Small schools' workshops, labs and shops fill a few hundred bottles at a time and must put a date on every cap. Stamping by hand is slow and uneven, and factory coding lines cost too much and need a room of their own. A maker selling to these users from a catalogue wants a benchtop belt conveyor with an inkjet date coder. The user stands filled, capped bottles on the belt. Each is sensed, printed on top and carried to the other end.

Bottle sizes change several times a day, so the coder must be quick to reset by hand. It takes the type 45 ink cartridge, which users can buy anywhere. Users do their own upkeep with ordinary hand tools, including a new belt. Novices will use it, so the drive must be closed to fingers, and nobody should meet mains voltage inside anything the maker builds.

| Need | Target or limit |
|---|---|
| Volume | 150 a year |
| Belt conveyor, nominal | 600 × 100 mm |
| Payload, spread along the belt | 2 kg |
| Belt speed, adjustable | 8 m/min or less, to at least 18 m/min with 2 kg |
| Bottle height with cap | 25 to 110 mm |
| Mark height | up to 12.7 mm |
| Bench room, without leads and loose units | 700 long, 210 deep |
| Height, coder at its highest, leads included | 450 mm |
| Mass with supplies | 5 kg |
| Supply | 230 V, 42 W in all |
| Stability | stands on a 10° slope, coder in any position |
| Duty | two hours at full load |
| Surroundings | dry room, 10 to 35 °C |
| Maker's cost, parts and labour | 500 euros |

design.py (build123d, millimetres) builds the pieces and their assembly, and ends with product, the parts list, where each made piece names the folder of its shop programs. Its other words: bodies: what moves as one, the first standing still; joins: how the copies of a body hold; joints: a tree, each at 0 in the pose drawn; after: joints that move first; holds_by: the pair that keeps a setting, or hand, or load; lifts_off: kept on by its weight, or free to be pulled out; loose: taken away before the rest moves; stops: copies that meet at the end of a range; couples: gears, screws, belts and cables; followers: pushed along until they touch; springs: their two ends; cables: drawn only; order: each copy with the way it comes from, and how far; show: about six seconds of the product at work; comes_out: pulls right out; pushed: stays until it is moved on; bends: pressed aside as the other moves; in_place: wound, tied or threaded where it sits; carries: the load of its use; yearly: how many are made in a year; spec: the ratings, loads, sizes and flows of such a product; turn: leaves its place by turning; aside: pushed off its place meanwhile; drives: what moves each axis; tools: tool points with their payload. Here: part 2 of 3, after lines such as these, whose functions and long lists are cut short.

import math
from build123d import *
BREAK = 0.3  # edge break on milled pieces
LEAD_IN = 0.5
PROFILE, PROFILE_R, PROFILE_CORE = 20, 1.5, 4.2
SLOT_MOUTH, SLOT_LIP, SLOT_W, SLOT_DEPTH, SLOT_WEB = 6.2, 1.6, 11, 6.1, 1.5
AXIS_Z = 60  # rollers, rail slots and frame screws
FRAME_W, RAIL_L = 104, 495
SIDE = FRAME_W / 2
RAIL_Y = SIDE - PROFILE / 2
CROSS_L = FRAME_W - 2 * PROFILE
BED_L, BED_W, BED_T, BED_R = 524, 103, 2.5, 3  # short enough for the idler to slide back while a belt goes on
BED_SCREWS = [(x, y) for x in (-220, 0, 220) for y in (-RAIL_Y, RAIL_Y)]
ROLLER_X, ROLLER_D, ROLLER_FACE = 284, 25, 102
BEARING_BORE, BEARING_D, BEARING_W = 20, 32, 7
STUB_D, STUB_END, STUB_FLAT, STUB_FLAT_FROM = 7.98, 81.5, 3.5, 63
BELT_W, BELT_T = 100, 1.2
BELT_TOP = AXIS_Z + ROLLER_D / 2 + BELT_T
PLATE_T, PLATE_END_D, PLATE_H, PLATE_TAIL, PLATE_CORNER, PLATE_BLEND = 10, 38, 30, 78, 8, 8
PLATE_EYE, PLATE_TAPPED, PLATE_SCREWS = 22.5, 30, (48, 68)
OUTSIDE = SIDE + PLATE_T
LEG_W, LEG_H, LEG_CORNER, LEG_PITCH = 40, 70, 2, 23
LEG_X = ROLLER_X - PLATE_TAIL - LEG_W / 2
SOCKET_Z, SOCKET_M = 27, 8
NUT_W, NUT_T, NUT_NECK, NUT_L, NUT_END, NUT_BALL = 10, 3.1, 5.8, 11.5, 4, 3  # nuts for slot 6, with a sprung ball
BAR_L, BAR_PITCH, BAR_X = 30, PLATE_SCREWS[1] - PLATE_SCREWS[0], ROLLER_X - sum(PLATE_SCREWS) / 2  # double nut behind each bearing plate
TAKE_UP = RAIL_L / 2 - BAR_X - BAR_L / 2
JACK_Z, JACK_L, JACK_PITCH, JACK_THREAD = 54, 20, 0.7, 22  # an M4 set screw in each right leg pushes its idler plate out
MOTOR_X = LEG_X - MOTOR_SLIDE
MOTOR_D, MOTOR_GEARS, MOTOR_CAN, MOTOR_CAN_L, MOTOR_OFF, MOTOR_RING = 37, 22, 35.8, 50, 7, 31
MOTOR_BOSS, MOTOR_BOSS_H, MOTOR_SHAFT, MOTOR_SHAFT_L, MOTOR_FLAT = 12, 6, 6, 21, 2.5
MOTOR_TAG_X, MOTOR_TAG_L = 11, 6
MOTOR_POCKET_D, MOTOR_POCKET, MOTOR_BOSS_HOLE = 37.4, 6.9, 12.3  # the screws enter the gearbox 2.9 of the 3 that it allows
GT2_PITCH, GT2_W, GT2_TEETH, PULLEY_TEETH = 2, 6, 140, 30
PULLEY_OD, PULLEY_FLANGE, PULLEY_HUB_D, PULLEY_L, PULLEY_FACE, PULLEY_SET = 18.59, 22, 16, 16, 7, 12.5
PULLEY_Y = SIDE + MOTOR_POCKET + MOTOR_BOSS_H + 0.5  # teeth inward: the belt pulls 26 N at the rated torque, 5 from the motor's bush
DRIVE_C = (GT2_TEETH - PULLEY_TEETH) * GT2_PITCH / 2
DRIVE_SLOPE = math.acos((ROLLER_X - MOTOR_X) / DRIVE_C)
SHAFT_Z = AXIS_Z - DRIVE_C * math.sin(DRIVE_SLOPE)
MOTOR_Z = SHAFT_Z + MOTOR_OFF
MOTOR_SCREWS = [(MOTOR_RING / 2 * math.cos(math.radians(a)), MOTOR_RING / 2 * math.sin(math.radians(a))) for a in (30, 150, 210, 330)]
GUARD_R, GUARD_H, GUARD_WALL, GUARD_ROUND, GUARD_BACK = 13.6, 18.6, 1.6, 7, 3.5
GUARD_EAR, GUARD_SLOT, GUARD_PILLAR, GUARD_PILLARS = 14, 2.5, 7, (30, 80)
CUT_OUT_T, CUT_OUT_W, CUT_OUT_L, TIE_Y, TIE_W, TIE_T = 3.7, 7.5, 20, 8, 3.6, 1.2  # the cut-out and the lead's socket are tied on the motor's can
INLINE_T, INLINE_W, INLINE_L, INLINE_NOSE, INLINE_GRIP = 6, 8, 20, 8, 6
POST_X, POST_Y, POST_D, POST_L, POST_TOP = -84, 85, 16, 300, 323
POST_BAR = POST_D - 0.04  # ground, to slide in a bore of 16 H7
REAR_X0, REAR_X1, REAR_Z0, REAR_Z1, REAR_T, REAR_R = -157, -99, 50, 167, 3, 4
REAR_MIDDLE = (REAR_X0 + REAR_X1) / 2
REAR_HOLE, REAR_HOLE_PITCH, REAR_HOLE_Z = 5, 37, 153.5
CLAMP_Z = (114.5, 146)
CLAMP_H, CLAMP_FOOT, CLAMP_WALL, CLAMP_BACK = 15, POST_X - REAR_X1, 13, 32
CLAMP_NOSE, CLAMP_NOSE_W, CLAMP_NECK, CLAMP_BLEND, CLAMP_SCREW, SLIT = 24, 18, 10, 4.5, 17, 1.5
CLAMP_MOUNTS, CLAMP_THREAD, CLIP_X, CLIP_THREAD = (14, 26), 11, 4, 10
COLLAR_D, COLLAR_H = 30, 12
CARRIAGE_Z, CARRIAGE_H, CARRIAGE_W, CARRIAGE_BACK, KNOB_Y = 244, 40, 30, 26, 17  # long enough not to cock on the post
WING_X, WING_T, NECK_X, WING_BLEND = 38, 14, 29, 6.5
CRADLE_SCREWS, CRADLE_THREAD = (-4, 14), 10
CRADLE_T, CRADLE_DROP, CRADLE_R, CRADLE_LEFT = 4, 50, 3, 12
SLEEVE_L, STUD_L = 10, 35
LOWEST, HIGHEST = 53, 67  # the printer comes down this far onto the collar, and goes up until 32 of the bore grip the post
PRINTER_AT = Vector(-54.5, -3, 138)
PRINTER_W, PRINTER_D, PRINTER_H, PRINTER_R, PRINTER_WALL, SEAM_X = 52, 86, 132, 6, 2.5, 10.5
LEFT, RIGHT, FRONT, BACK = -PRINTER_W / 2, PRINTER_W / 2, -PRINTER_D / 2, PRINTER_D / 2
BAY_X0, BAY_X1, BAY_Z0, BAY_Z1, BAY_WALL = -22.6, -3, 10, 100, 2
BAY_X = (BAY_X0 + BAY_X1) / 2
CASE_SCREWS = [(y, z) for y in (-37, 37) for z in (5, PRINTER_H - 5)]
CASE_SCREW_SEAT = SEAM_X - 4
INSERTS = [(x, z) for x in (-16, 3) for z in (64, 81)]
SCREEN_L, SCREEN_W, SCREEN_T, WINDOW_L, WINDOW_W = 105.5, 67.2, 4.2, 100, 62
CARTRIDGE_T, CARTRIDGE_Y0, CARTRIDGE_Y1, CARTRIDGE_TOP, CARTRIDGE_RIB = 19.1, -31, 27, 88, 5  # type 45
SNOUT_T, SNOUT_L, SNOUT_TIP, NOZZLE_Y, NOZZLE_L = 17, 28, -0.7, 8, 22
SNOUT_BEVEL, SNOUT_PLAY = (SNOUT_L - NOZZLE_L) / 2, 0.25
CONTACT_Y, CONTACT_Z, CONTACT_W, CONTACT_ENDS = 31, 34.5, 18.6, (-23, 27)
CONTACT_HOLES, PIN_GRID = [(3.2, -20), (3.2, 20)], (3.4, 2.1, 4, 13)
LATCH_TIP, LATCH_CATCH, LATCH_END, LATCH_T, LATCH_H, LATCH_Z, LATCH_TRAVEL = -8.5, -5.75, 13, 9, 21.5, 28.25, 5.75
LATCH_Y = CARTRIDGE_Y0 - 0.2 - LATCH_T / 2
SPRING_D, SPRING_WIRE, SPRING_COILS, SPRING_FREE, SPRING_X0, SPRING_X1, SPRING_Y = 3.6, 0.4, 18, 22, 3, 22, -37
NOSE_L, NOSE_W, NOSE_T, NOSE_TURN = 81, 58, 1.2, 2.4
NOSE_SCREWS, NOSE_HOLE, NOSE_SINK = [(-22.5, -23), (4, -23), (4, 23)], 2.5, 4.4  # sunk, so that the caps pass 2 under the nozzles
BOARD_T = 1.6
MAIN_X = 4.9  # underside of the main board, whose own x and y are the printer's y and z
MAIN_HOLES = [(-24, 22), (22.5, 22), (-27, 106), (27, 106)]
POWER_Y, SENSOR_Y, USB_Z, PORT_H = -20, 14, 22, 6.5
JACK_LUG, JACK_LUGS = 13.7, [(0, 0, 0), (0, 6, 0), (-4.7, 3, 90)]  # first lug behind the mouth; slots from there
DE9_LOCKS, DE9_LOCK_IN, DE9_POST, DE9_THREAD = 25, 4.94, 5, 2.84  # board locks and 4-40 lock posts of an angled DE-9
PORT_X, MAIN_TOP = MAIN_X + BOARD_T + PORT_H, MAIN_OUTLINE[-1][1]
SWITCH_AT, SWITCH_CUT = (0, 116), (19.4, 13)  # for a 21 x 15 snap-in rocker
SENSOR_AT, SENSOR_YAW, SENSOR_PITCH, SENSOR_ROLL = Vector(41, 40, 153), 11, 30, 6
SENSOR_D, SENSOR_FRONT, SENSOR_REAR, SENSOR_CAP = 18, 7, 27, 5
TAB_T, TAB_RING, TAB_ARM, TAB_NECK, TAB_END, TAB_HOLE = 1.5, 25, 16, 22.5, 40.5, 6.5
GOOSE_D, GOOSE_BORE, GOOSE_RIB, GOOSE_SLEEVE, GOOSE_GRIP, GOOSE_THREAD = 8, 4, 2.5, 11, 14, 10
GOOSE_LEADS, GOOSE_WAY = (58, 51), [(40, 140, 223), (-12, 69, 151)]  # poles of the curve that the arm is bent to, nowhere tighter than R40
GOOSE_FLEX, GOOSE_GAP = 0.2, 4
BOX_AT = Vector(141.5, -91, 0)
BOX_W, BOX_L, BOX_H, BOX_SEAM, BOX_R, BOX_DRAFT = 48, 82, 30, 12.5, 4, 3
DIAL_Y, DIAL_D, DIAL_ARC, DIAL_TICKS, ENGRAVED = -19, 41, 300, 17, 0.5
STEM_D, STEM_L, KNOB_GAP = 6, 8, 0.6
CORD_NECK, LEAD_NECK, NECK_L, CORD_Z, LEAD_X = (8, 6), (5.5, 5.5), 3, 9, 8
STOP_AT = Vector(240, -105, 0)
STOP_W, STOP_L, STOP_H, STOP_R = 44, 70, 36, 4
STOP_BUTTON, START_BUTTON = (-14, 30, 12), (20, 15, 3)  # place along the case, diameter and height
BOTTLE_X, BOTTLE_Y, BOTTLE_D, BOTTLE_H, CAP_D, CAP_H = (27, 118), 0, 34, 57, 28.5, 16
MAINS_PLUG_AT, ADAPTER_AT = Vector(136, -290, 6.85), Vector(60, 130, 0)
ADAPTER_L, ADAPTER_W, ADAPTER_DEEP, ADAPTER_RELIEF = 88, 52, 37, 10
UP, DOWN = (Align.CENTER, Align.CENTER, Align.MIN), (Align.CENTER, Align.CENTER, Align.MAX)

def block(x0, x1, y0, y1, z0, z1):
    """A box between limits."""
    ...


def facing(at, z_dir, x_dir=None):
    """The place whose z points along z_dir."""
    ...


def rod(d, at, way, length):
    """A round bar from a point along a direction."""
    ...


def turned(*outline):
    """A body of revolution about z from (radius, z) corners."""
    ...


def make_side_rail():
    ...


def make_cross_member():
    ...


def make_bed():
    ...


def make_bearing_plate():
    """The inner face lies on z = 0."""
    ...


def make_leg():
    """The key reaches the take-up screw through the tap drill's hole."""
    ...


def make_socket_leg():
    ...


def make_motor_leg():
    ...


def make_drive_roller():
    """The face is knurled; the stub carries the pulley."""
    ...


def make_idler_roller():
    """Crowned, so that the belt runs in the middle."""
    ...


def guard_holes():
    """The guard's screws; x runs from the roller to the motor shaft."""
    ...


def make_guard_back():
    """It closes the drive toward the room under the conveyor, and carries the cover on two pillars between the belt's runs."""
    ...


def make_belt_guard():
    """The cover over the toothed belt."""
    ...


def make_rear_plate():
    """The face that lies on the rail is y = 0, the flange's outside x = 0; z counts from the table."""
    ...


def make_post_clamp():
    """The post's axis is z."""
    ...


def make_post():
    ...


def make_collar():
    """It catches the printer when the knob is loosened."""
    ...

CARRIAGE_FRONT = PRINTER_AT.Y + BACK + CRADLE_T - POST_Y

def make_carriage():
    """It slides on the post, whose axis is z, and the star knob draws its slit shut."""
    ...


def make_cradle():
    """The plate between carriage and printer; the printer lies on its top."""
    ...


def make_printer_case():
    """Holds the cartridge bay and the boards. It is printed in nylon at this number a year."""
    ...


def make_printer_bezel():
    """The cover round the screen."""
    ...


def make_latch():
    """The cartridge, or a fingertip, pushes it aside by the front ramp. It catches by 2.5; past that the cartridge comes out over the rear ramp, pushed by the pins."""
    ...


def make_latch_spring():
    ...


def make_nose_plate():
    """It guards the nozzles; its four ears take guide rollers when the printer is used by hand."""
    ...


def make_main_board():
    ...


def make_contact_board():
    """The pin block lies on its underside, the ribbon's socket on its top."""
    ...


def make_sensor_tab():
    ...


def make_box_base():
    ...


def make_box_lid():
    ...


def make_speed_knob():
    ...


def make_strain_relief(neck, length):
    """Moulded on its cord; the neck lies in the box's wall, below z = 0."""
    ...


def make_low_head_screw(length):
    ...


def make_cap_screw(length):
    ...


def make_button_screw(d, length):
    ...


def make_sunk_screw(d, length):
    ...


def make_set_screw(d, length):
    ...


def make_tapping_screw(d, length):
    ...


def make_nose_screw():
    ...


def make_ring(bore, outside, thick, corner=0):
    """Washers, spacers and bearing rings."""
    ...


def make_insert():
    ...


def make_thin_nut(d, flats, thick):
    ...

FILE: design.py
def nut_bar(start, end, ball_at):
    """The shoulders lie on z = 0, the slot runs along x; a sprung ball presses on the slot's floor, so that the nut stays where it is set."""
    with BuildPart() as bar:
        with BuildSketch(Plane.YZ.offset(start)) as section:
            Rectangle(NUT_W, NUT_T, align=(Align.CENTER, Align.MAX))
            chamfer(section.vertices().group_by(Axis.Y)[0], 1)
        extrude(amount=end - start)
        with Locations((ball_at, 0, SLOT_LIP - SLOT_DEPTH + NUT_BALL / 2)):
            Sphere(NUT_BALL / 2)
    return bar.part


def make_slot_nut(d):
    bar = nut_bar(-NUT_END, NUT_L - NUT_END, NUT_L - NUT_END - NUT_BALL)
    with BuildPart() as nut:
        add(bar)
        add(block(-NUT_END, NUT_L - NUT_END, -NUT_NECK / 2, NUT_NECK / 2, 0, 1.3))
        Cylinder(d / 2, 4 * NUT_T, mode=Mode.SUBTRACT)
    return nut.part


def make_double_nut():
    """It is flat, and leaves the slot's mouth to the plate's tongue."""
    bar = nut_bar(-BAR_L / 2, BAR_L / 2, 0)
    with BuildPart() as nut:
        add(bar)
        with GridLocations(BAR_PITCH, 0, 2, 1):
            Cylinder(5 / 2, 4 * NUT_T, mode=Mode.SUBTRACT)
    return nut.part


# ---------------------------------------------------------------- bought: belt and drive


def make_belt():
    """Drawn as fitted: stretched by 0.2 percent, about 70 N in each run."""
    with BuildPart() as belt:
        with BuildSketch(Plane.XZ):
            SlotCenterToCenter(2 * ROLLER_X, ROLLER_D + 2 * BELT_T)
            SlotCenterToCenter(2 * ROLLER_X, ROLLER_D, mode=Mode.SUBTRACT)
        extrude(amount=BELT_W / 2, both=True)
    return belt.part


def make_gear_motor():
    """The shaft turns about z; the gearbox's front lies on z = 0."""
    end = -MOTOR_GEARS - MOTOR_CAN_L
    with BuildPart() as motor:
        with Locations((0, -MOTOR_OFF)):
            Cylinder(MOTOR_D / 2, MOTOR_GEARS, align=DOWN)
            Cylinder(MOTOR_CAN / 2, -end, align=DOWN)
        fillet(motor.edges().filter_by(GeomType.CIRCLE).group_by(Axis.Z)[0], 2)
        with Locations((0, -MOTOR_OFF)), PolarLocations(MOTOR_RING / 2, 6, 30):
            Cylinder(1.5, 3.5, align=DOWN, mode=Mode.SUBTRACT)
        Cylinder(MOTOR_BOSS / 2, MOTOR_BOSS_H, align=UP)
        Cylinder(MOTOR_SHAFT / 2 + 0.03, 2 * MOTOR_BOSS_H, mode=Mode.SUBTRACT)
        with Locations((0, -MOTOR_OFF, end)):
            Cylinder(5, 2.5, align=DOWN)  # rear bearing
            with GridLocations(2 * MOTOR_TAG_X, 0, 2, 1):
                Box(0.5, 3, MOTOR_TAG_L, align=DOWN)  # terminals
    return motor.part


def make_motor_shaft():
    with BuildPart() as shaft:
        with Locations((0, 0, 0.1 - MOTOR_BOSS_H)):
            Cylinder(MOTOR_SHAFT / 2, MOTOR_SHAFT_L + MOTOR_BOSS_H - 0.1, align=UP)
        chamfer(shaft.edges().group_by(Axis.Z)[-1], LEAD_IN)
        add(block(MOTOR_FLAT, MOTOR_SHAFT, -MOTOR_SHAFT, MOTOR_SHAFT, MOTOR_BOSS_H + 1, MOTOR_SHAFT_L), mode=Mode.SUBTRACT)
    return shaft.part


def make_pulley(bore):
    """The inner flange lies on z = 0, the hub above the teeth."""
    with BuildSketch() as groove:
        Polygon((0.3, 0.65), (-0.75, 0.56), (-0.75, -0.56), (0.3, -0.65), align=None)
    with BuildPart() as pulley:
        with Locations((0, 0, 0), (0, 0, 1 + PULLEY_FACE)):
            Cylinder(PULLEY_FLANGE / 2, 1, align=UP)
        with BuildSketch(Plane.XY.offset(1)):
            Circle(PULLEY_OD / 2)
            with PolarLocations(PULLEY_OD / 2, PULLEY_TEETH):
                add(groove.sketch, mode=Mode.SUBTRACT)
        extrude(amount=PULLEY_FACE)
        Cylinder(PULLEY_HUB_D / 2, PULLEY_L, align=UP)
        Cylinder(bore / 2, PULLEY_L, align=UP, mode=Mode.SUBTRACT)
        for way in ((1, 0, 0), (0, 1, 0)):
            add(rod(4, (0, 0, PULLEY_SET), way, PULLEY_HUB_D), mode=Mode.SUBTRACT)
    return pulley.part


def make_toothed_belt():
    radius, run = PULLEY_TEETH * GT2_PITCH / (2 * math.pi), DRIVE_C
    lap = run + math.pi * radius

    def spot(s, h):  # s along the pitch line from the top of the first pulley, h outside it
        back, s = divmod(s, lap)
        turn = max(s - run, 0) / radius
        x, y = min(s, run) + (radius + h) * math.sin(turn), (radius + h) * math.cos(turn)
        return (run - x, -y) if back % 2 else (x, y)

    tooth = [(-0.6, -0.26), (-0.3, -0.95), (0.3, -0.95), (0.6, -0.26)]
    with BuildPart() as belt:
        with BuildSketch():
            with Locations((run / 2, 0)):
                SlotCenterToCenter(run, 2 * radius + 0.75)
            Polygon(*[spot((k + 0.5) * GT2_PITCH + u, h) for k in range(GT2_TEETH) for u, h in tooth][::-1], align=None, mode=Mode.SUBTRACT)
        extrude(amount=GT2_W / 2, both=True)
    return belt.part


def make_cut_out():
    """It lies with x = 0 on the motor's can."""
    with BuildPart() as case:
        Box(CUT_OUT_T, CUT_OUT_W, CUT_OUT_L, align=(Align.MIN, Align.CENTER, Align.CENTER))
        fillet(case.edges().filter_by(Axis.Z), 1)
    return case.part


def make_motor_socket():
    """Its mouth lies on z = 0; the plug's barb snaps into the window."""
    with BuildPart() as socket:
        Box(INLINE_T, INLINE_W, INLINE_L, align=DOWN)
        Box(INLINE_T - 1.6, INLINE_W - 1.6, INLINE_NOSE, align=DOWN, mode=Mode.SUBTRACT)
        add(block(0, INLINE_T, -1.7, 1.7, -6, -2.9), mode=Mode.SUBTRACT)
    return socket.part


def make_motor_plug():
    side = INLINE_T / 2 - 0.85
    with BuildPart() as plug:
        Box(INLINE_T, INLINE_W, INLINE_GRIP, align=UP)
        Box(2 * side, INLINE_W - 1.7, INLINE_NOSE, align=DOWN)
        with BuildSketch(Plane.XZ):
            Polygon((side, -5.5), (side + 0.55, -3), (side, -3), align=None)
        extrude(amount=1.5, both=True)
    return plug.part


def make_cable_tie():
    """Drawn tight round the motor's can, the cut-out and the socket, which lie along x."""
    r, corner = MOTOR_CAN / 2, Vector(MOTOR_CAN / 2 + CUT_OUT_T + INLINE_T, INLINE_W / 2)
    leaves = math.atan2(corner.Y, corner.X) + math.acos(r / corner.length)
    touch = Vector(math.cos(leaves), math.sin(leaves)) * r
    with BuildSketch() as bundle:
        with BuildLine():
            straps = Polyline((touch.X, -touch.Y), (corner.X, -corner.Y), corner, touch)
            ThreePointArc(straps @ 1, (-r, 0), straps @ 0)
        make_face()
    with BuildPart() as tie:
        with BuildSketch():
            offset(bundle.sketch, TIE_T)
            add(bundle.sketch, mode=Mode.SUBTRACT)
        extrude(amount=TIE_W / 2, both=True)
        add(block(corner.X, corner.X + 4.6, -3.2, 3.2, -3.1, 3.1))  # head
    return tie.part


# ---------------------------------------------------------------- bought: sockets, plugs and supplies


def make_leg_socket():
    """Panel socket for a 5.5 x 2.1 barrel plug."""
    return turned((0, -13), (3.25, -13), (3.25, -8), (SOCKET_M / 2, -8), (SOCKET_M / 2, 0), (5, 0), (5, 2), (2.75, 2), (2.75, -7.5), (0, -7.5))


def ribs(r0, r1, z0, z1, count):
    """(radius, z) of a ribbed strain relief."""
    step, out = (z1 - z0) / count, []
    for k in range(count):
        r, z = r0 + (r1 - r0) * k / (count - 1), z0 + k * step
        out += [(r - 0.6, z), (r - 0.6, z + 0.35 * step), (r, z + 0.35 * step), (r, z + step)]
    return out


def make_barrel_plug():
    return turned((0, -9), (2.4, -9), (2.75, -8.6), (2.75, 0), (4.6, 0), (4.8, 1), (4.8, 15), (5.2, 16), (5.2, 19), (4.4, 21), *ribs(4.1, 3.1, 21, 35, 5), (0, 35))


def make_power_jack():
    """Board socket for a 5.5 x 2.1 barrel plug; its mouth lies on z = 0 and the board at -x."""
    with BuildPart() as jack:
        add(block(-PORT_H, 4.5, -4.5, 4.5, -14.5, 0))
        Cylinder(2.75, 9.5, align=DOWN, mode=Mode.SUBTRACT)
        with Locations(*[Location((-PORT_H, across, along - JACK_LUG), (turn, 0, 0)) for across, along, turn in JACK_LUGS]):
            Box(7, 2.4, 0.4)  # terminals
    return jack.part


def make_printer_plug():
    with BuildPart() as plug:
        Box(11, 12, 26, align=UP)
        fillet(plug.edges().filter_by(Axis.Z), 1.5)
        chamfer(plug.edges().group_by(Axis.Z)[-1], 0.6)
        add(turned((0, 26), *ribs(3.3, 2.8, 26, 39, 4), (0, 39)))
        Cylinder(2.75, 12, align=DOWN)
    return plug.part


def d_nose(z, high, grow=0):
    """The D of a DE-9 connector."""
    with BuildPart() as nose:
        with BuildSketch(Plane.XY.offset(z)) as shape:
            Trapezoid(17.2 + 2 * grow, 7.9 + 2 * grow, 80, rotation=90)
            fillet(shape.vertices(), 2.4 + grow)
        extrude(amount=high)
    return nose.part


def make_sensor_socket():
    """DE-9 board socket; its flange lies on z = 0 and the board at -x."""
    nose = d_nose(0, 6)
    with BuildPart() as socket:
        add(block(-PORT_H, 6.2, -15.4, 15.4, -10, 0))
        add(nose)
        with BuildSketch():  # lock posts
            with GridLocations(0, DE9_LOCKS, 1, 2):
                RegularPolygon(4.75 / 2, 6, major_radius=False)
                Circle(DE9_THREAD / 2, mode=Mode.SUBTRACT)
        extrude(amount=DE9_POST)
    return socket.part


def make_sensor_plug():
    """Its flange lies on z = 0, on the socket's lock posts."""
    shell, hollow = d_nose(0.2 - DE9_POST, DE9_POST - 0.2, 0.5), d_nose(-DE9_POST, 6.2, 0.02)
    with BuildPart() as plug:
        with BuildSketch(Plane.YZ) as hood:
            Polygon((-16, 0), (16, 0), (16, 15), (8, 34), (-8, 34), (-16, 15), align=None)
            fillet(hood.vertices().group_by(Axis.Y)[1], 6)
        extrude(amount=8, both=True)
        fillet(plug.faces().filter_by(Axis.X).edges().filter_by(lambda e: e.center().Z > 1), 1.5)
        add(turned((0, 34), *ribs(5.4, 4.4, 34, 42, 3), (0, 42)))
        add(shell)
        add(hollow, mode=Mode.SUBTRACT)
        for side in (-1, 1):
            add(rod(3, (0, side * DE9_LOCKS / 2, 0), (0, 0, 1), 15), mode=Mode.SUBTRACT)
            add(rod(5.6, (0, side * DE9_LOCKS / 2, 15), (0, 0, 1), 20), mode=Mode.SUBTRACT)
    return plug.part


def make_lock_screw():
    """Captive in the plug's hood; z = 0 is the plug's flange."""
    with BuildPart() as lock:
        add(turned((0, -3.5), (DE9_THREAD / 2, -3.5), (DE9_THREAD / 2, 15), (2.5, 15), (2.5, 27), (0, 27)))
        add(block(-3, 3, -0.4, 0.4, 26, 27), mode=Mode.SUBTRACT)
    return lock.part


def make_mains_plug():
    """CEE 7/16; the pins point to -z."""
    with BuildPart() as plug:
        for z, w, f, h in ((0, 17.6, 13, 6.85), (19, 17.6, 13, 6.85), (34, 8.5, 5.5, 5)):
            with BuildSketch(Plane.XY.offset(z)):
                Polygon((-w, 0), (-f, -h), (f, -h), (w, 0), (f, h), (-f, h), align=None)
        loft(ruled=True)
        add(turned((0, 34), *ribs(4.6, 3.8, 34, 52, 4), (0, 52)))
        with GridLocations(18.6, 0, 2, 1):
            Cylinder(2, 19, align=DOWN)
    return plug.part


def make_printer_supply():
    """A plug-in supply, lying on its side; the lead leaves at -x."""
    with BuildPart() as supply:
        Box(ADAPTER_L, ADAPTER_DEEP, ADAPTER_W, align=UP)
        fillet(supply.edges(), 4)
        with Locations(Plane(origin=(4, ADAPTER_DEEP / 2, ADAPTER_W / 2), x_dir=(0, 0, 1), z_dir=(0, 1, 0))):
            Box(35.2, 13.6, 17, align=UP)
            with GridLocations(18.6, 0, 2, 1):
                Cylinder(2, 36, align=UP)
        add(rod(7, (-ADAPTER_L / 2, 0, ADAPTER_W / 2), (-1, 0, 0), ADAPTER_RELIEF))
    return supply.part


def make_rocker_switch():
    with BuildPart() as switch:
        Box(19, 12.7, 11, align=DOWN)
        Box(21, 15, 2, align=UP)
        with BuildSketch(Plane.XZ):
            Polygon((-8.3, 2), (8.3, 2), (8.3, 5.1), (0, 3.1), (-8.3, 3.1), align=None)
        extrude(amount=5, both=True)
        with Locations((0, 0, -11)), GridLocations(7, 0, 2, 1):
            Box(0.8, 4.8, 6.1, align=DOWN)
    return switch.part


def make_stop_case():
    with BuildPart() as case:
        Box(STOP_W, STOP_L, STOP_H, align=UP)
        fillet(case.edges().filter_by(Axis.Z), STOP_R)
    return case.part


def make_push_button(d, high):
    return turned((0, 0), (d / 2, 0), (d / 2, high - 1), (d / 2 - 1, high), (0, high))


def make_cable_clip():
    """Nylon P-clip; the cable runs along y above the origin."""
    with BuildPart() as clip:
        with BuildSketch(Plane.XZ):
            with Locations((0, 3.2)):
                Circle(3.2)
            Rectangle(15, 2.4, align=(Align.MIN, Align.MIN))
            with Locations((0, 3.2)):
                Circle(2, mode=Mode.SUBTRACT)
        extrude(amount=5, both=True)
        add(rod(4.4, (10, 0, 0), (0, 0, 1), 3), mode=Mode.SUBTRACT)
    return clip.part


# ---------------------------------------------------------------- bought: knob, printer units and sensor


def make_star_knob():
    with BuildPart() as knob:
        with BuildSketch(Plane.XY.offset(7)) as star:
            Circle(16)
            with PolarLocations(17.9, 7):
                Circle(4.8, mode=Mode.SUBTRACT)
            fillet(star.vertices(), 1.9)
        extrude(amount=14)
        with Locations((0, 0, 21 - 28.8)):
            Sphere(28.8, mode=Mode.INTERSECT)
        Cylinder(7, 7, align=UP)
        Cylinder(3.5, 13, align=UP, mode=Mode.SUBTRACT)
    return knob.part


def make_knob_stud():
    return turned((0, -STUD_L), (2.4, -STUD_L), (3, 0.6 - STUD_L), (3, 0), (3.5, 0), (3.5, 13), (0, 13))


def make_screen():
    """Its controller is folded onto the back of the glass."""
    with BuildPart() as screen:
        Box(SCREEN_W, SCREEN_L, SCREEN_T, align=DOWN)
        with Locations((0, 0, -SCREEN_T)):
            Box(36, 44, 2.5, align=DOWN)
    return screen.part


def make_cartridge():
    """Drawn in the printer's y and z; the nozzles are in the tip of the snout."""
    rib = LATCH_Z - LATCH_H / 2 - 0.2
    with BuildPart() as cartridge:
        with BuildSketch(Plane.YZ) as side:
            Polygon((CARTRIDGE_Y0 - CARTRIDGE_RIB, BAY_Z0), (CARTRIDGE_Y1, BAY_Z0), (CARTRIDGE_Y1, CARTRIDGE_TOP), (CARTRIDGE_Y0, CARTRIDGE_TOP), (CARTRIDGE_Y0, rib),
                    (CARTRIDGE_Y0 - CARTRIDGE_RIB, rib), align=None)
            fillet(side.vertices().group_by(Axis.Y)[-1], 5)
        extrude(amount=CARTRIDGE_T / 2, both=True)
        with BuildSketch(Plane.YZ) as snout:
            with Locations((NOZZLE_Y, SNOUT_TIP)):
                Rectangle(SNOUT_L, BAY_Z0 - SNOUT_TIP, align=(Align.CENTER, Align.MIN))
            chamfer(snout.vertices().group_by(Axis.Y)[0], SNOUT_BEVEL)
        extrude(amount=SNOUT_T / 2, both=True)
        with BuildSketch(Plane.YZ):  # the grip that it is drawn out by
            with Locations((CARTRIDGE_Y0, CARTRIDGE_TOP - 5)):
                Polygon((0, 0), (-8, 0), (-8, -7), (-6, -7), (-6, -2.5), (0, -2.5), align=None)
        extrude(amount=SNOUT_T / 2, both=True)
    return cartridge.part


def make_pin_block():
    """52 spring pins point to -z, drawn pressed in by 1.4 of their 2."""
    with BuildPart() as pins:
        Box(15, 29, 2.5, align=DOWN)
        with GridLocations(*PIN_GRID):
            Cylinder(0.5, CONTACT_Y - CARTRIDGE_Y1, align=DOWN)
    return pins.part


def make_sensor_barrel():
    return turned((0, -SENSOR_REAR), (SENSOR_D / 2, -SENSOR_REAR), (SENSOR_D / 2, SENSOR_FRONT - 0.5), (SENSOR_D / 2 - 0.5, SENSOR_FRONT), (7.8, SENSOR_FRONT), (7.8, SENSOR_FRONT - 2), (0, SENSOR_FRONT - 2))


def make_sensor_lens():
    return turned((0, 0), (7.8, 0), (7.8, 2.2), (7.3, 2.7), (0, 2.7))


def make_sensor_cap():
    return turned((0, 0), (0, -SENSOR_CAP), (7.2, -SENSOR_CAP), (8.3, 1 - SENSOR_CAP), (8.3, 0))


AIM = Pos(SENSOR_AT) * Rot(0, 0, SENSOR_YAW) * Rot(90 + SENSOR_PITCH, 0, 0) * Rot(0, 0, SENSOR_ROLL)
BEAM = Plane(AIM).z_dir
GOOSE_BASE = Vector(POST_X + NECK_X, POST_Y + CARRIAGE_FRONT + WING_T, CARRIAGE_Z)
GOOSE_HEAD = (AIM * Pos(-TAB_NECK, 0, 0)).position
GOOSE_PATH = Edge.make_bezier(*[Vector(0, GOOSE_GRIP + out, 0) for out in (0, GOOSE_LEADS[0])], *[Vector(p) - GOOSE_BASE for p in GOOSE_WAY],
                              *[GOOSE_HEAD - BEAM * (GOOSE_GRIP + out) - GOOSE_BASE for out in (GOOSE_LEADS[1], 0)])
GOOSE_BALL = Plane(GOOSE_PATH.position_at(GOOSE_FLEX), z_dir=GOOSE_PATH.tangent_at(GOOSE_FLEX))


def make_gooseneck_end():
    """The shoulder lies on z = 0, the thread points down."""
    return turned((GOOSE_BORE / 2, -GOOSE_THREAD), (GOOSE_D / 2 - 0.5, -GOOSE_THREAD), (GOOSE_D / 2, 0.5 - GOOSE_THREAD), (GOOSE_D / 2, 0), (GOOSE_SLEEVE / 2, 0), (GOOSE_SLEEVE / 2, GOOSE_GRIP - 0.8),
                  (GOOSE_SLEEVE / 2 - 0.8, GOOSE_GRIP), (GOOSE_BORE / 2, GOOSE_GRIP))


def gooseneck_turns(start, end):
    """The wound arm between two fractions of its length, as it is bent; its origin is the base's shoulder."""
    count, across, rings = 2 * round((end - start) * GOOSE_PATH.length / GOOSE_RIB), Vector(1, 0, 0), []
    for k in range(count + 1):
        t = start + (end - start) * k / count
        way = GOOSE_PATH.tangent_at(t)
        across = (across - way * across.dot(way)).normalized()
        rings.append(Wire.make_circle(GOOSE_D / 2 - 0.3 * (k % 2), Plane(GOOSE_PATH.position_at(t), across, way)))
    return Solid.make_loft(rings, ruled=True)


def make_gooseneck_foot():
    with BuildPart() as arm:
        add(gooseneck_turns(0, GOOSE_FLEX - GOOSE_GAP / 2 / GOOSE_PATH.length))
        with Locations(GOOSE_BALL):
            Sphere(GOOSE_D / 2 - 1)
    return arm.part


def make_gooseneck_head():
    with BuildPart() as arm:
        add(gooseneck_turns(GOOSE_FLEX + GOOSE_GAP / 2 / GOOSE_PATH.length, 1))
        with Locations(GOOSE_BALL):
            Sphere(GOOSE_D / 2 - 0.97, mode=Mode.SUBTRACT)
    return arm.part


def make_bottle():
    shoulder, neck = BOTTLE_H - CAP_H - 2, CAP_D / 2 - 2
    with BuildPart() as bottle:
        Cylinder(BOTTLE_D / 2, shoulder, align=UP)
        fillet(bottle.edges().filter_by(GeomType.CIRCLE), 4)
        Cylinder(neck, BOTTLE_H - 1.5, align=UP)
        add(turned((0, 1), (neck, 1), (BOTTLE_D / 2 - 1, 4), (BOTTLE_D / 2 - 1, shoulder - 4), (neck - 1, shoulder - 1), (neck - 1, BOTTLE_H), (0, BOTTLE_H)), mode=Mode.SUBTRACT)
    return bottle.part


def make_bottle_cap():
    r = CAP_D / 2
    with BuildPart() as cap:
        add(turned((r - 2, 0), (r + 0.4, 0), (r + 0.4, 3), (r - 0.6, 3.2), (r - 0.6, 4), (r, 4.2), (r, CAP_H - 1), (r - 1, CAP_H), (0, CAP_H), (0, CAP_H - 1.5), (r - 2, CAP_H - 1.5)))
        with Locations((0, 0, 5.5)), PolarLocations(r, 40):
            Box(0.6, 0.8, CAP_H, align=UP, mode=Mode.SUBTRACT)
    return cap.part


# ---------------------------------------------------------------- places

X, Y, Z = Vector(1, 0, 0), Vector(0, 1, 0), Vector(0, 0, 1)
ENDS = [(end, side) for end in (-1, 1) for side in (-1, 1)]  # left front, left rear, right front, right rear
LEG_SCREWS = [(x + s * LEG_PITCH / 2, side) for x, side in ((-LEG_X, -1), (-MOTOR_X, 1), (LEG_X, -1), (LEG_X, 1)) for s in (-1, 1)]
FRAME_SCREWS = [(end * (ROLLER_X - x), side) for end, side in ENDS for x in PLATE_SCREWS] + LEG_SCREWS
STAND_SCREWS = [REAR_MIDDLE + s * REAR_HOLE_PITCH / 2 for s in (-1, 1)]
RAIL_TOP = AXIS_Z + PROFILE / 2
DRIVE = facing((-ROLLER_X, 0, AXIS_Z), Y, (math.cos(DRIVE_SLOPE), 0, -math.sin(DRIVE_SLOPE)))  # x runs to the motor shaft
ROLLER, SHAFT = DRIVE * Rot(0, 0, 180), DRIVE * Pos(DRIVE_C, 0, 0) * Rot(0, 0, 240)  # the set screws face up and outward
PULLEYS = [place * Pos(0, 0, PULLEY_Y) for place in (ROLLER, SHAFT)]
GUARD = DRIVE * Pos(0, 0, OUTSIDE + GUARD_BACK)
JACKS = [Vector(LEG_X + LEG_W / 2 - JACK_L, side * (SIDE + PLATE_T / 2), JACK_Z) for side in (-1, 1)]
CAN = facing((-MOTOR_X, TIE_Y, MOTOR_Z), -Y, -X)
INLINE = CAN * Pos(MOTOR_CAN / 2 + CUT_OUT_T + INLINE_T / 2, 0, INLINE_L / 2)
MOTOR = facing((-MOTOR_X, SIDE + MOTOR_POCKET, SHAFT_Z), Y, X)
CARRIAGE = Pos(POST_X, POST_Y, CARRIAGE_Z)
CRADLE = CARRIAGE * facing((0, CARRIAGE_FRONT, 0), -Y, X)
KNOB = CARRIAGE * facing((-CARRIAGE_W / 2 - SLEEVE_L, KNOB_Y, 0), -X, Z)
CLAMPS = [Pos(POST_X, POST_Y, z) for z in CLAMP_Z]
COLLAR = Pos(POST_X, POST_Y, CARRIAGE_Z - CARRIAGE_H / 2 - LOWEST - COLLAR_H) * Rot(0, 0, 90)
PRINTER = Pos(PRINTER_AT)
MAIN = PRINTER * facing((MAIN_X, 0, 0), X, Y)
CONTACTS = PRINTER * facing((BAY_X, CONTACT_Y, CONTACT_Z), Y, -X)
BOX = Pos(BOX_AT)
STOP = Pos(STOP_AT)
SPEED_KNOB = BOX * Pos(0, DIAL_Y, BOX_H + KNOB_GAP) * Rot(0, 0, DIAL_ARC / 2 - 180)
MAINS_PLUG = facing(MAINS_PLUG_AT + Vector(-10, -1, 0).normalized() * 52, (10, 1, 0), (-1, 10, 0))

if __name__ == "__main__":
    rail, cross, plate, leg, clamp = make_side_rail(), make_cross_member(), make_bearing_plate(), make_leg(), make_post_clamp()
    inner_ring, outer_ring = make_ring(BEARING_BORE, 23.8, BEARING_W, BREAK), make_ring(24.3, BEARING_D, BEARING_W, BREAK)
    frame_screw, slot_nut, double_nut, bed_nut, sunk_screw = make_low_head_screw(15), make_slot_nut(5), make_double_nut(), make_slot_nut(3), make_sunk_screw(3, 8)
    button_screw, stand_screw, motor_screw, pinch_screw = make_button_screw(5, 12), make_button_screw(5, 8), make_sunk_screw(3, 6), make_cap_screw(20)
    printer_screw, cradle_screw, small_screw, case_screw = make_button_screw(4, 10), make_sunk_screw(4, 12), make_tapping_screw(2.2, 6.5), make_tapping_screw(2.9, 13)
    stop_washer, washer, insert, pulley_screw, nose_screw, clip = make_ring(5.3, 15, 1), make_ring(5.3, 10, 1), make_insert(), make_set_screw(4, 4), make_nose_screw(), make_cable_clip()
    goose_end, sensor_nut, jack_screw, lock_screw, bottle, cap = make_gooseneck_end(), make_thin_nut(SENSOR_D, 22, 4), make_set_screw(4, JACK_L), make_lock_screw(), make_bottle(), make_bottle_cap()
    assembly = Compound(children=[
        *[Pos(0, side * RAIL_Y, AXIS_Z) * rail for side in (-1, 1)],  # Side rail
        *[Pos(end * LEG_X, 0, AXIS_Z) * Rot(0, 0, 90) * cross for end in (-1, 1)],  # Cross member
        Pos(0, 0, RAIL_TOP) * make_bed(),  # Bed-1
        *[facing((end * ROLLER_X, side * SIDE, AXIS_Z), side * Y, -end * X) * plate for end, side in ENDS],  # Bearing plate
        facing((-LEG_X, -SIDE, 0), -Y, X) * make_socket_leg(),  # Socket leg-1
        facing((-MOTOR_X, SIDE, 0), Y, -X) * make_motor_leg(),  # Motor leg-1
        *[facing((LEG_X, y, 0), -Y, X) * leg for y in (-SIDE, OUTSIDE)],  # Leg
        *[facing(spot, -X, Y) * jack_screw for spot in JACKS],  # Take-up screw
        *[facing((x, side * OUTSIDE, AXIS_Z), side * Y, X) * frame_screw for x, side in FRAME_SCREWS],  # Frame screw
        *[facing((x, side * (SIDE - SLOT_LIP), AXIS_Z), side * Y, X) * slot_nut for x, side in LEG_SCREWS + [(x, 1) for x in STAND_SCREWS]],  # Slot nut
        *[facing((end * BAR_X, side * (SIDE - SLOT_LIP), AXIS_Z), side * Y, X) * double_nut for end, side in ENDS],  # Double nut
        *[Pos(x, y, RAIL_TOP - SLOT_LIP) * bed_nut for x, y in BED_SCREWS],  # Bed nut
        *[Pos(x, y, RAIL_TOP + BED_T) * sunk_screw for x, y in BED_SCREWS],  # Countersunk screw
        *[facing((end * LEG_X, side * (CROSS_L / 2 + SLOT_LIP), AXIS_Z), side * Y, X) * button_screw for end, side in ENDS],  # Button screw
        *[facing((RAIL_L / 2, side * RAIL_Y, AXIS_Z), X, Y) * stop_washer for side in (-1, 1)],  # Stop washer
        *[facing((RAIL_L / 2 + 1, side * RAIL_Y, AXIS_Z), X, Y) * button_screw for side in (-1, 1)],  # Button screw
        ROLLER * make_drive_roller(),  # Drive roller-1
        facing((ROLLER_X, 0, AXIS_Z), Y, X) * make_idler_roller(),  # Idler roller-1
        *[facing((end * ROLLER_X, side * SIDE, AXIS_Z), side * Y, X) * inner_ring for end, side in ENDS],  # Inner ring
        *[facing((end * ROLLER_X, side * SIDE, AXIS_Z), side * Y, X) * outer_ring for end, side in ENDS],  # Outer ring
        Pos(0, 0, AXIS_Z) * make_belt(),  # Belt-1
        MOTOR * make_gear_motor(),  # Gear motor-1
        SHAFT * Pos(0, 0, SIDE + MOTOR_POCKET) * make_motor_shaft(),  # Motor shaft-1
        *[facing((x - MOTOR_X, OUTSIDE, MOTOR_Z + z), Y, X) * motor_screw for x, z in MOTOR_SCREWS],  # Motor screw
        CAN * Pos(MOTOR_CAN / 2, 0, 0) * make_cut_out(),  # Cut-out-1
        INLINE * make_motor_socket(),  # Motor socket-1
        INLINE * make_motor_plug(),  # Motor plug-1
        CAN * make_cable_tie(),  # Cable tie-1
        PULLEYS[0] * make_pulley(8),  # Roller pulley-1
        PULLEYS[1] * make_pulley(MOTOR_SHAFT),  # Motor pulley-1
        *[place * facing(way * (r + 4) + Z * PULLEY_SET, way, Z) * pulley_screw for place, seats in zip(PULLEYS, ((STUB_FLAT, STUB_D / 2), (MOTOR_FLAT, MOTOR_SHAFT / 2))) for way, r in zip((X, Y), seats)],  # Pulley screw
        DRIVE * Pos(0, 0, PULLEY_Y + 1 + PULLEY_FACE / 2) * make_toothed_belt(),  # Toothed belt-1
        GUARD * Pos(0, 0, -GUARD_BACK) * make_guard_back(),  # Guard back-1
        GUARD * Pos(*guard_holes()[0]) * make_sunk_screw(5, 12),  # Guard screw-1
        GUARD * make_belt_guard(),  # Belt guard-1
        facing((-LEG_X, -OUTSIDE, SOCKET_Z), -Y, X) * make_leg_socket(),  # Leg socket-1
        facing((-LEG_X, -OUTSIDE - 2, SOCKET_Z), -Y, X) * make_barrel_plug(),  # Barrel plug-1
        Pos(REAR_X1, SIDE, 0) * make_rear_plate(),  # Rear plate-1
        *[facing((x, SIDE + REAR_T, AXIS_Z), Y, X) * stand_screw for x in STAND_SCREWS],  # Stand screw
        *[place * clamp for place in CLAMPS],  # Post clamp

        *[place * facing((-CLAMP_FOOT - REAR_T, y, 0), -X, Y) * button_screw for place in CLAMPS for y in CLAMP_MOUNTS],  # Button screw
        *[place * facing((CLAMP_NOSE_W / 2, -CLAMP_SCREW, 0), X, Y) * washer for place in CLAMPS],  # Washer
        *[place * facing((CLAMP_NOSE_W / 2 + 1, -CLAMP_SCREW, 0), X, Y) * pinch_screw for place in CLAMPS],  # Pinch screw
        Pos(POST_X, POST_Y, POST_TOP - POST_L) * make_post(),  # Post-1
        COLLAR * make_collar(),  # Collar-1
        COLLAR * facing((POST_BAR / 2 + 6, 0, COLLAR_H / 2), X, Y) * make_set_screw(5, 6),  # Collar screw-1
        CARRIAGE * make_carriage(),  # Carriage-1
        KNOB * make_star_knob(),  # Star knob-1
        KNOB * make_knob_stud(),  # Knob stud-1
        KNOB * Pos(0, 0, -SLEEVE_L) * make_ring(6.4, 12, SLEEVE_L),  # Knob sleeve-1
        CRADLE * make_cradle(),  # Cradle-1
        *[CRADLE * Pos(x, 0, CRADLE_T) * cradle_screw for x in CRADLE_SCREWS],  # Cradle screw
        *[PRINTER * facing((x, BACK + CRADLE_T, z), Y, X) * printer_screw for x, z in INSERTS],  # Mounting screw
        *[PRINTER * facing((x, BACK, z), Y, X) * insert for x, z in INSERTS],  # Insert
        *[place * facing((CLIP_X - 10, CLAMP_BACK, 0), Y, X) * clip for place in CLAMPS],  # Cable clip
        GUARD * Pos(*guard_holes()[1]) * button_screw,  # Button screw-11
        *[place * facing((CLIP_X, CLAMP_BACK + 2.4, 0), Y, X) * printer_screw for place in CLAMPS],  # Mounting screw
        PRINTER * make_printer_case(),  # Printer case-1
        PRINTER * make_printer_bezel(),  # Printer bezel-1
        *[PRINTER * facing((CASE_SCREW_SEAT, y, z), -X, Y) * case_screw for y, z in CASE_SCREWS],  # Case screw
        *[GUARD * Pos(x, 0, GUARD_H) * case_screw for x in GUARD_PILLARS],  # Case screw
        PRINTER * facing((RIGHT - PRINTER_WALL, 0, PRINTER_H / 2), X, Y) * make_screen(),  # Screen-1
        MAIN * make_main_board(),  # Main board-1
        *[MAIN * Pos(y, z, BOARD_T) * small_screw for y, z in MAIN_HOLES],  # Small screw
        CONTACTS * make_contact_board(),  # Contact board-1
        CONTACTS * make_pin_block(),  # Pin block-1
        *[CONTACTS * facing((x, y, 0), -Z, X) * small_screw for x, y in CONTACT_HOLES],  # Small screw
        PRINTER * Pos(BAY_X, 0, 0) * make_cartridge(),  # Cartridge-1
        PRINTER * Pos(0, LATCH_Y, LATCH_Z) * make_latch(),  # Latch-1
        PRINTER * facing((SPRING_X0, SPRING_Y, LATCH_Z), X, Y) * make_latch_spring(),  # Latch spring-1
        PRINTER * Pos(0, 0, -NOSE_T) * make_nose_plate(),  # Nose plate-1
        *[PRINTER * facing((x, y, -NOSE_T), -Z, X) * nose_screw for x, y in NOSE_SCREWS],  # Nose screw
        PRINTER * facing((LEFT, *SWITCH_AT), -X, Y) * make_rocker_switch(),  # Printer switch-1
        PRINTER * Pos(PORT_X, POWER_Y, MAIN_TOP) * make_power_jack(),  # Power jack-1
        PRINTER * Pos(PORT_X, SENSOR_Y, MAIN_TOP) * make_sensor_socket(),  # Sensor socket-1
        PRINTER * Pos(PORT_X, POWER_Y, PRINTER_H) * make_printer_plug(),  # Printer plug-1
        PRINTER * Pos(PORT_X, SENSOR_Y, MAIN_TOP + DE9_POST) * make_sensor_plug(),  # Sensor plug-1
        *[PRINTER * Pos(PORT_X, SENSOR_Y + side * DE9_LOCKS / 2, MAIN_TOP + DE9_POST) * lock_screw for side in (-1, 1)],  # Lock screw
        Pos(ADAPTER_AT) * make_printer_supply(),  # Printer supply-1
        facing(GOOSE_BASE, Y, X) * goose_end,  # Gooseneck end-1
        Pos(GOOSE_BASE) * make_gooseneck_foot(),  # Gooseneck foot-1
        Pos(GOOSE_BASE) * make_gooseneck_head(),  # Gooseneck head-1
        AIM * facing((-TAB_NECK, 0, 0), -Z, X) * goose_end,  # Gooseneck end-2
        AIM * Pos(-TAB_NECK, 0, TAB_T) * Rot(0, 0, 30) * make_thin_nut(GOOSE_D, 13, 4),  # Gooseneck nut-1
        AIM * make_sensor_tab(),  # Sensor tab-1
        AIM * make_sensor_barrel(),  # Sensor-1
        AIM * Pos(0, 0, SENSOR_FRONT - 2) * make_sensor_lens(),  # Sensor lens-1
        AIM * Pos(0, 0, -SENSOR_REAR) * make_sensor_cap(),  # Sensor cap-1
        *[AIM * Pos(0, 0, z) * sensor_nut for z in (-4, TAB_T)],  # Sensor nut
        BOX * make_box_base(),  # Box base-1
        BOX * make_box_lid(),  # Box lid-1
        SPEED_KNOB * make_speed_knob(),  # Speed knob-1
        BOX * facing((0, -BOX_L / 2, CORD_Z), -Y, X) * make_strain_relief(CORD_NECK, 13),  # Cord relief-1
        BOX * facing((LEAD_X, BOX_L / 2, BOX_SEAM), Y, X) * make_strain_relief(LEAD_NECK, 10),  # Lead relief-1
        MAINS_PLUG * make_mains_plug(),  # Mains plug-1
        STOP * make_stop_case(),  # Stop case-1
        STOP * Pos(0, STOP_BUTTON[0], STOP_H) * make_push_button(*STOP_BUTTON[1:]),  # Stop button-1
        STOP * Pos(0, START_BUTTON[0], STOP_H) * make_push_button(*START_BUTTON[1:]),  # Start button-1
        *[Pos(x, BOTTLE_Y, BELT_TOP) * bottle for x in BOTTLE_X],  # Bottle
        *[Pos(x, BOTTLE_Y, BELT_TOP + BOTTLE_H - CAP_H) * cap for x in BOTTLE_X],  # Bottle cap
    ])


def made(folder, material, finish, **more):
    return {"folder": folder, "material": material, "finish": finish, **more}


def unit(name, material, finish, grams, **more):
    return {"bought": name, "material": material, "finish": finish, "grams": grams, **more}


def thread(male, d, pitch, start, end):
    return {"male": male, "d": d, "pitch": pitch, "from": list(start), "to": list(end)}


def copies(piece, first, last=None):
    return [f"{piece}-{k}" for k in (range(first, last + 1) if last else range(1, first + 1))]


def put(names, way, travel):
    return {"put": [names] if isinstance(names, str) else names, "from": list(way), "travel": travel}


def at(place, *point):
    return (place * Pos(*point)).position


def lead(d, finish, start, end, *points):
    """A cable that leaves along start and arrives along end; a name among the points sets the body of those after it."""
    body, spots = "frame", []
    for p in points:
        if isinstance(p, str):
            body = p
        else:
            spots.append((body, Vector(p)))
    steps = [(b[1] - a[1]).normalized() for a, b in zip(spots, spots[1:])]
    ways = [Vector(start), *(a + b for a, b in zip(steps, steps[1:])), Vector(end)]
    return {"d": d, "finish": finish, "through": [[body, list(p), list(way.normalized())] for (body, p), way in zip(spots, ways)]}


def within(place, *points):
    return [at(place, *p) for p in points]


MOTOR_NAME = "gear motor 37 mm with long can, JGB37-545, spur gears 19:1, 12 V, 14 W, 300 rpm, 0.27 N m"
KNOB_NAME = "star knob 32, M6x35 stud, DIN 6336"
GOOSE_NAME = "flexible wound steel arm, 8 across, 200 long, M8x1 studs, holds 0.3 N m by its own friction"
SENSOR_NAME = "diffuse photoelectric sensor M18, NPN, 6 to 36 V, 15 mA, range 10 to 200 mm"
BOX_NAME = "adjustable desk power supply 230 V to 3 to 12 V, 1.5 A, 18 W, sealed, class II, with overload protection and an off switch in its knob"
PLUG_NAME = "D-sub plug DE-9 with two captive lock screws, moulded on the sensor's cable"
STOP_NAME = "stop switch, one pole, 3 A at 12 V DC, mechanically latched, large red stop button and separate green start button, closed case on rubber feet"
BOTTLE_NAME = "pill bottle 30 ml with screw cap"
MOTOR_BACK = SIDE + MOTOR_POCKET - MOTOR_GEARS - MOTOR_CAN_L - MOTOR_TAG_L
PULLEY_WAYS = [way for place in PULLEYS for way in (Plane(place).x_dir, Plane(place).y_dir)]
LEAD_UP = (POST_X + CLIP_X - 10, POST_Y + CLAMP_BACK + 3.2)  # the printer's lead runs through both clips here
BOTTLE_RUN = 280
JACK_TURN = 360 * TAKE_UP / JACK_PITCH
CAN_SIDE = MOTOR_CAN / 2 + 1.4  # the motor's wires pass under the tie here, on each side of the cut-out
PLUG_TOP = PRINTER_H + 39

product = {
    "name": "Benchtop belt conveyor 600 x 100 with inkjet date coder",
    "yearly": 150,
    "pieces": {
        "Side rail": made("side_rail", "aluminium 6063-T6", "aluminium"),
        "Cross member": made("cross_member", "aluminium 6063-T6", "aluminium"),
        "Bed": made("bed", "aluminium 5052-H32", "aluminium"),
        "Bearing plate": made("bearing_plate", "aluminium 6061-T6", "aluminium"),
        "Leg": made("leg", "aluminium 6061-T6", "aluminium"),
        "Socket leg": made("socket_leg", "aluminium 6061-T6", "aluminium"),
        "Motor leg": made("motor_leg", "aluminium 6061-T6", "aluminium"),
        "Drive roller": made("drive_roller", "aluminium 6061-T6", "aluminium"),
        "Idler roller": made("idler_roller", "aluminium 6061-T6", "aluminium"),
        "Guard back": made("guard_back", "PA12", "black plastic"),
        "Belt guard": made("belt_guard", "PA12", "black plastic"),
        "Rear plate": made("rear_plate", "structural steel S355", "black paint"),
        "Post clamp": made("post_clamp", "aluminium 6061-T6", "aluminium"),
        "Post": made("post", "stainless steel 304", "chrome"),
        "Collar": made("collar", "aluminium 6061-T6", "aluminium"),
        "Carriage": made("carriage", "aluminium 6061-T6", "black anodised"),
        "Cradle": made("cradle", "aluminium 5052-H32", "black anodised"),
        "Printer case": made("printer_case", "PA12", "#232326 plastic"),
        "Printer bezel": made("printer_bezel", "PA12", "#232326 plastic"),
        "Latch": made("latch", "PA12", "#8c1a1e plastic"),
        "Latch spring": made("latch_spring", "stainless steel 304", "stainless steel"),
        "Nose plate": made("nose_plate", "stainless steel 304", "stainless steel"),
        "Main board": made("main_board", "FR4", "green circuit board"),
        "Contact board": made("contact_board", "FR4", "green circuit board"),
        "Sensor tab": made("sensor_tab", "stainless steel 304", "stainless steel"),
        # Thread lock goes on the motor's screws, the set screws, the guard's screws and the gooseneck's studs. Frame screws take 3 N m, pinch screws 2.
        "Frame screw": unit("low head socket screw M5x15", "stainless steel 304", "stainless steel", 2.7, threads=[thread(True, 5, 0.8, (0, 0, 0), (0, 0, -15))]),
        "Slot nut": unit("T-slot nut for profile 20, slot 6, M5, with sprung ball, steel", "mild steel", "zinc steel", 2.7, threads=[thread(False, 5, 0.8, (0, 0, 1.3), (0, 0, -NUT_T))]),
        "Double nut": unit("double sliding nut for profile 20, slot 6, 30 long, two M5 holes 20 apart, flat, with sprung ball, steel", "mild steel", "zinc steel", 6.2,
                           threads=[thread(False, 5, 0.8, (s * BAR_PITCH / 2, 0, 0), (s * BAR_PITCH / 2, 0, -NUT_T)) for s in (-1, 1)]),
        "Bed nut": unit("T-slot nut for profile 20, slot 6, M3, with sprung ball, steel", "mild steel", "zinc steel", 3.1, threads=[thread(False, 3, 0.5, (0, 0, 1.3), (0, 0, -NUT_T))]),
        "Countersunk screw": {"bought": "ISO10642 M3x8"},
        "Button screw": {"bought": "ISO7380 M5x12"},
        "Stand screw": {"bought": "ISO7380 M5x8"},
        "Motor screw": {"bought": "ISO10642 M3x6"},
        "Guard screw": {"bought": "ISO10642 M5x12"},
        "Take-up screw": {"bought": "ISO4026 M4x20"},
        "Pinch screw": {"bought": "ISO4762 M5x20", "finish": "blackened steel"},
        "Collar screw": {"bought": "ISO4026 M5x6"},
        "Pulley screw": {"bought": "ISO4026 M4x4"},
        "Cradle screw": {"bought": "ISO10642 M4x12"},
        "Mounting screw": {"bought": "ISO7380 M4x10"},
        "Case screw": {"bought": "TAPPING 2.9x13"},
        "Small screw": {"bought": "TAPPING 2.2x6.5"},
        "Nose screw": unit("countersunk tapping screw ISO 7050 ST2.2x6.5", "stainless steel 304", "stainless steel", 0.2, threads=[thread(True, 2.2, -0.8, (0, 0, -1.1), (0, 0, -6.5))]),
        "Insert": {"bought": "INSERT M4x6"},
        "Washer": {"bought": "ISO7089 M5"},
        "Stop washer": unit("large washer ISO7093 M5, 15 x 1", "mild steel", "zinc steel", 1.2),
        "Inner ring": {"bought": "BEARING 6804"},
        "Outer ring": {"bought": "BEARING 6804"},
        "Belt": unit("endless conveyor belt 100 x 1.2 x 1212, PVC on one ply of polyester fabric", "PVC", "#2e2e2e matt plastic", 160, flexible=True),
        "Gear motor": unit(MOTOR_NAME, "steel", "zinc steel", 255, threads=[thread(False, 3, 0.5, (x, y - MOTOR_OFF, 0), (x, y - MOTOR_OFF, -3)) for x, y in MOTOR_SCREWS]),
        "Motor shaft": unit(MOTOR_NAME, "steel", "steel", 7),
        **{name: unit(f"timing pulley GT2, 30 teeth, 6 mm belt, bore {bore}", "aluminium 6061", "aluminium", 8.4,
                      threads=[thread(False, 4, 0.7, way * bore / 2 + Z * PULLEY_SET, way * PULLEY_HUB_D / 2 + Z * PULLEY_SET) for way in (X, Y)])
           for name, bore in (("Roller pulley", 8), ("Motor pulley", MOTOR_SHAFT))},
        "Toothed belt": unit("timing belt round-tooth 2 mm, 6 wide, endless, 280 long, 140 teeth", "rubber", "black rubber", 2.1, flexible=True),
        "Cut-out": unit("bimetal thermal cut-out KSD9700, 70 C, opens when hot, 5 A, insulated case", "PBT", "black plastic", 2),
        "Motor socket": unit("inline wire socket JST SM, two poles, keyed, 3 A", "PA6", "black plastic", 0.9),
        "Motor plug": unit("inline wire plug JST SM, two poles, keyed, 3 A", "PA6", "black plastic", 0.6),
        "Cable tie": unit("cable tie 3.6 x 200, heat-stabilised nylon, 180 N", "PA6", "black plastic", 0.8, flexible=True),
        "Leg socket": {"bought": "JACK 5.5x2.1", "finish": "nickel"},
        "Barrel plug": unit("DC plug 5.5 x 2.1, 3 A, moulded on its lead", "PVC", "black plastic", 5),
        "Star knob": unit(KNOB_NAME, "PA6-GF30", "black plastic", 9),
        "Knob stud": unit(KNOB_NAME, "steel", "zinc steel", 11, threads=[thread(True, 6, 1, (0, 0, 0), (0, 0, -STUD_L))]),
        "Knob sleeve": unit("aluminium round spacer M6 x 10, plain, outside 12", "aluminium 6061", "black anodised", 2.2),
        "Cable clip": unit("nylon P-clip 4 mm, 10 wide, M4, black", "PA6", "black plastic", 0.6),
        "Screen": unit("touch screen module 4.3 inch, 480 x 272, controller on the panel's flex (COF), serial, 5 V 1 W", "glass", "#0c1016 glossy plastic", 60),
        "Pin block": unit("spring pin block for type 45 cartridges, 52 gilded pins, 0.3 N each, surface mounted", "PPS-GF40", "black plastic", 2.5),
        "Cartridge": unit("thermal inkjet cartridge type 45, 12.7 mm, 600 dpi, 45 ml solvent ink", "PP", "#0a0a0a plastic", 105),
        "Printer switch": {"bought": "SWITCH rocker"},
        "Power jack": unit("angled supply inlet for a round 5.5 mm plug, board mounting, 24 V 2.5 A", "PBT", "black plastic", 1.7),
        "Sensor socket": unit("D-sub socket DE-9, angled, for boards, with lock posts", "PBT", "black plastic", 9,
                              threads=[thread(False, DE9_THREAD, 0.635, (0, side * DE9_LOCKS / 2, DE9_POST), (0, side * DE9_LOCKS / 2, 0)) for side in (-1, 1)]),
        "Printer plug": unit("DC plug 5.5 x 2.1 with a long barrel of 12, 2 A, moulded on the printer supply's lead", "PVC", "black plastic", 22),
        "Sensor plug": unit(PLUG_NAME, "PVC", "black plastic", 18),
        "Lock screw": unit(PLUG_NAME, "steel", "blackened steel", 2.7, threads=[thread(True, DE9_THREAD, 0.635, (0, 0, 0), (0, 0, -3.5))]),
        "Printer supply": unit("plug-in power supply 230 V to 12 V, 2 A, 24 W", "PC", "black plastic", 127),
        "Gooseneck foot": unit(GOOSE_NAME, "steel", "chrome", 9),
        "Gooseneck head": unit(GOOSE_NAME, "steel", "chrome", 35.4),
        "Gooseneck end": unit(GOOSE_NAME, "brass", "nickel", 8.7, threads=[thread(True, GOOSE_D, 1, (0, 0, 0), (0, 0, -GOOSE_THREAD))]),
        "Gooseneck nut": {"bought": "ISO4035 M8x1"},
        "Sensor": unit(SENSOR_NAME, "brass", "nickel", 28, threads=[thread(True, SENSOR_D, 1, (0, 0, SENSOR_FRONT), (0, 0, -SENSOR_REAR))]),
        "Sensor lens": unit(SENSOR_NAME, "acrylic", "black plastic", 0.6),
        "Sensor cap": unit(SENSOR_NAME, "PBT", "white plastic", 1.5),
        "Sensor nut": unit("thin panel nut M18x1, hexagon 22, 4 thick, brass", "brass", "nickel", 5.5, threads=[thread(False, SENSOR_D, 1, (0, 0, 0), (0, 0, 4))]),
        "Box base": unit(BOX_NAME, "PC-ABS V0", "#28282b plastic", 40),
        "Box lid": unit(BOX_NAME, "PC-ABS V0", "#28282b plastic", 50),
        "Speed knob": unit(BOX_NAME, "ABS", "#28282b plastic", 5),
        "Cord relief": unit(BOX_NAME, "PVC", "black plastic", 1.3),
        "Lead relief": unit(BOX_NAME, "PVC", "black plastic", 0.7),
        "Mains plug": unit("two-pin plug CEE 7/16, 2.5 A, moulded on its flat cord 2 x 0.75 mm2", "PVC", "black plastic", 25),
        "Stop case": unit(STOP_NAME, "ABS", "#28282b plastic", 70),
        "Stop button": unit(STOP_NAME, "ABS", "#c01818 plastic", 8),
        "Start button": unit(STOP_NAME, "ABS", "#1f7a3a plastic", 2),
        "Bottle": unit(BOTTLE_NAME, "HDPE", "white plastic", 6, prop=True),
        "Bottle cap": unit(BOTTLE_NAME, "PP", "white plastic", 3, prop=True),
    },
    "bodies": {
        "frame": ["Side rail-1", "Side rail-2"],
        "drive roller": ["Drive roller-1", "Inner ring-1", "Inner ring-2", "Roller pulley-1", "Pulley screw-1", "Pulley screw-2"],
        "motor shaft": ["Motor shaft-1", "Motor pulley-1", "Pulley screw-3", "Pulley screw-4"],
        "idler plates": ["Bearing plate-3", "Bearing plate-4", "Outer ring-3", "Outer ring-4", *copies("Frame screw", 5, 8), "Double nut-3", "Double nut-4"],
        "idler roller": ["Idler roller-1", "Inner ring-3", "Inner ring-4"],
        **{f"take-up screw {k}": [f"Take-up screw-{k}"] for k in (1, 2)},
        "star knob": ["Star knob-1", "Knob stud-1"],
        "printer": ["Carriage-1", "Knob sleeve-1", "Cradle-1", *copies("Cradle screw", 2), *copies("Mounting screw", 4), *copies("Insert", 4), "Printer case-1",
                    "Printer bezel-1", *copies("Case screw", 4), "Screen-1", "Main board-1", *copies("Small screw", 6), *copies("Nose screw", 3), "Contact board-1", "Pin block-1", "Cartridge-1", "Latch spring-1",
                    "Nose plate-1", "Printer switch-1", "Power jack-1", "Sensor socket-1", "Printer plug-1", "Sensor plug-1", *copies("Lock screw", 2), "Gooseneck end-1", "Gooseneck foot-1"],
        "latch": ["Latch-1"],
        "sensor": ["Gooseneck head-1", "Gooseneck end-2", "Gooseneck nut-1", "Sensor tab-1", "Sensor-1", "Sensor lens-1", "Sensor cap-1", *copies("Sensor nut", 2)],
        "speed knob": ["Speed knob-1"],
        **{f"bottle {k}": [f"Bottle-{k}", f"Bottle cap-{k}"] for k in (1, 2)},
    },
    "joins": [
        *[[f"Inner ring-{k}", "Drive roller-1" if k < 3 else "Idler roller-1", "press"] for k in range(1, 5)],
        *[[name, "Printer case-1", "press"] for name in copies("Insert", 4)],  # knurled, and pressed in hot
        *[[name, "Post-1", "clamp"] for name in copies("Post clamp", 2)],
        # The two barrel plugs are held by their sockets' contact springs and pull out by hand
        ["Barrel plug-1", "Leg socket-1", "press"],
        ["Printer plug-1", "Power jack-1", "press"],
        ["Power jack-1", "Main board-1", "solder"],
        ["Sensor socket-1", "Main board-1", "solder"],
        ["Pin block-1", "Contact board-1", "solder"],
        ["Screen-1", "Printer bezel-1", "glue"],  # a frame of foam tape seals it, and the case's ribs take the finger's push
        ["Printer switch-1", "Printer case-1", "snap"],
        ["Cut-out-1", "Gear motor-1", "glue"],  # heat-conducting adhesive
        *[["Cable tie-1", name, "tie"] for name in ("Gear motor-1", "Motor socket-1")],
        ["Motor plug-1", "Motor socket-1", "snap"],
    ],
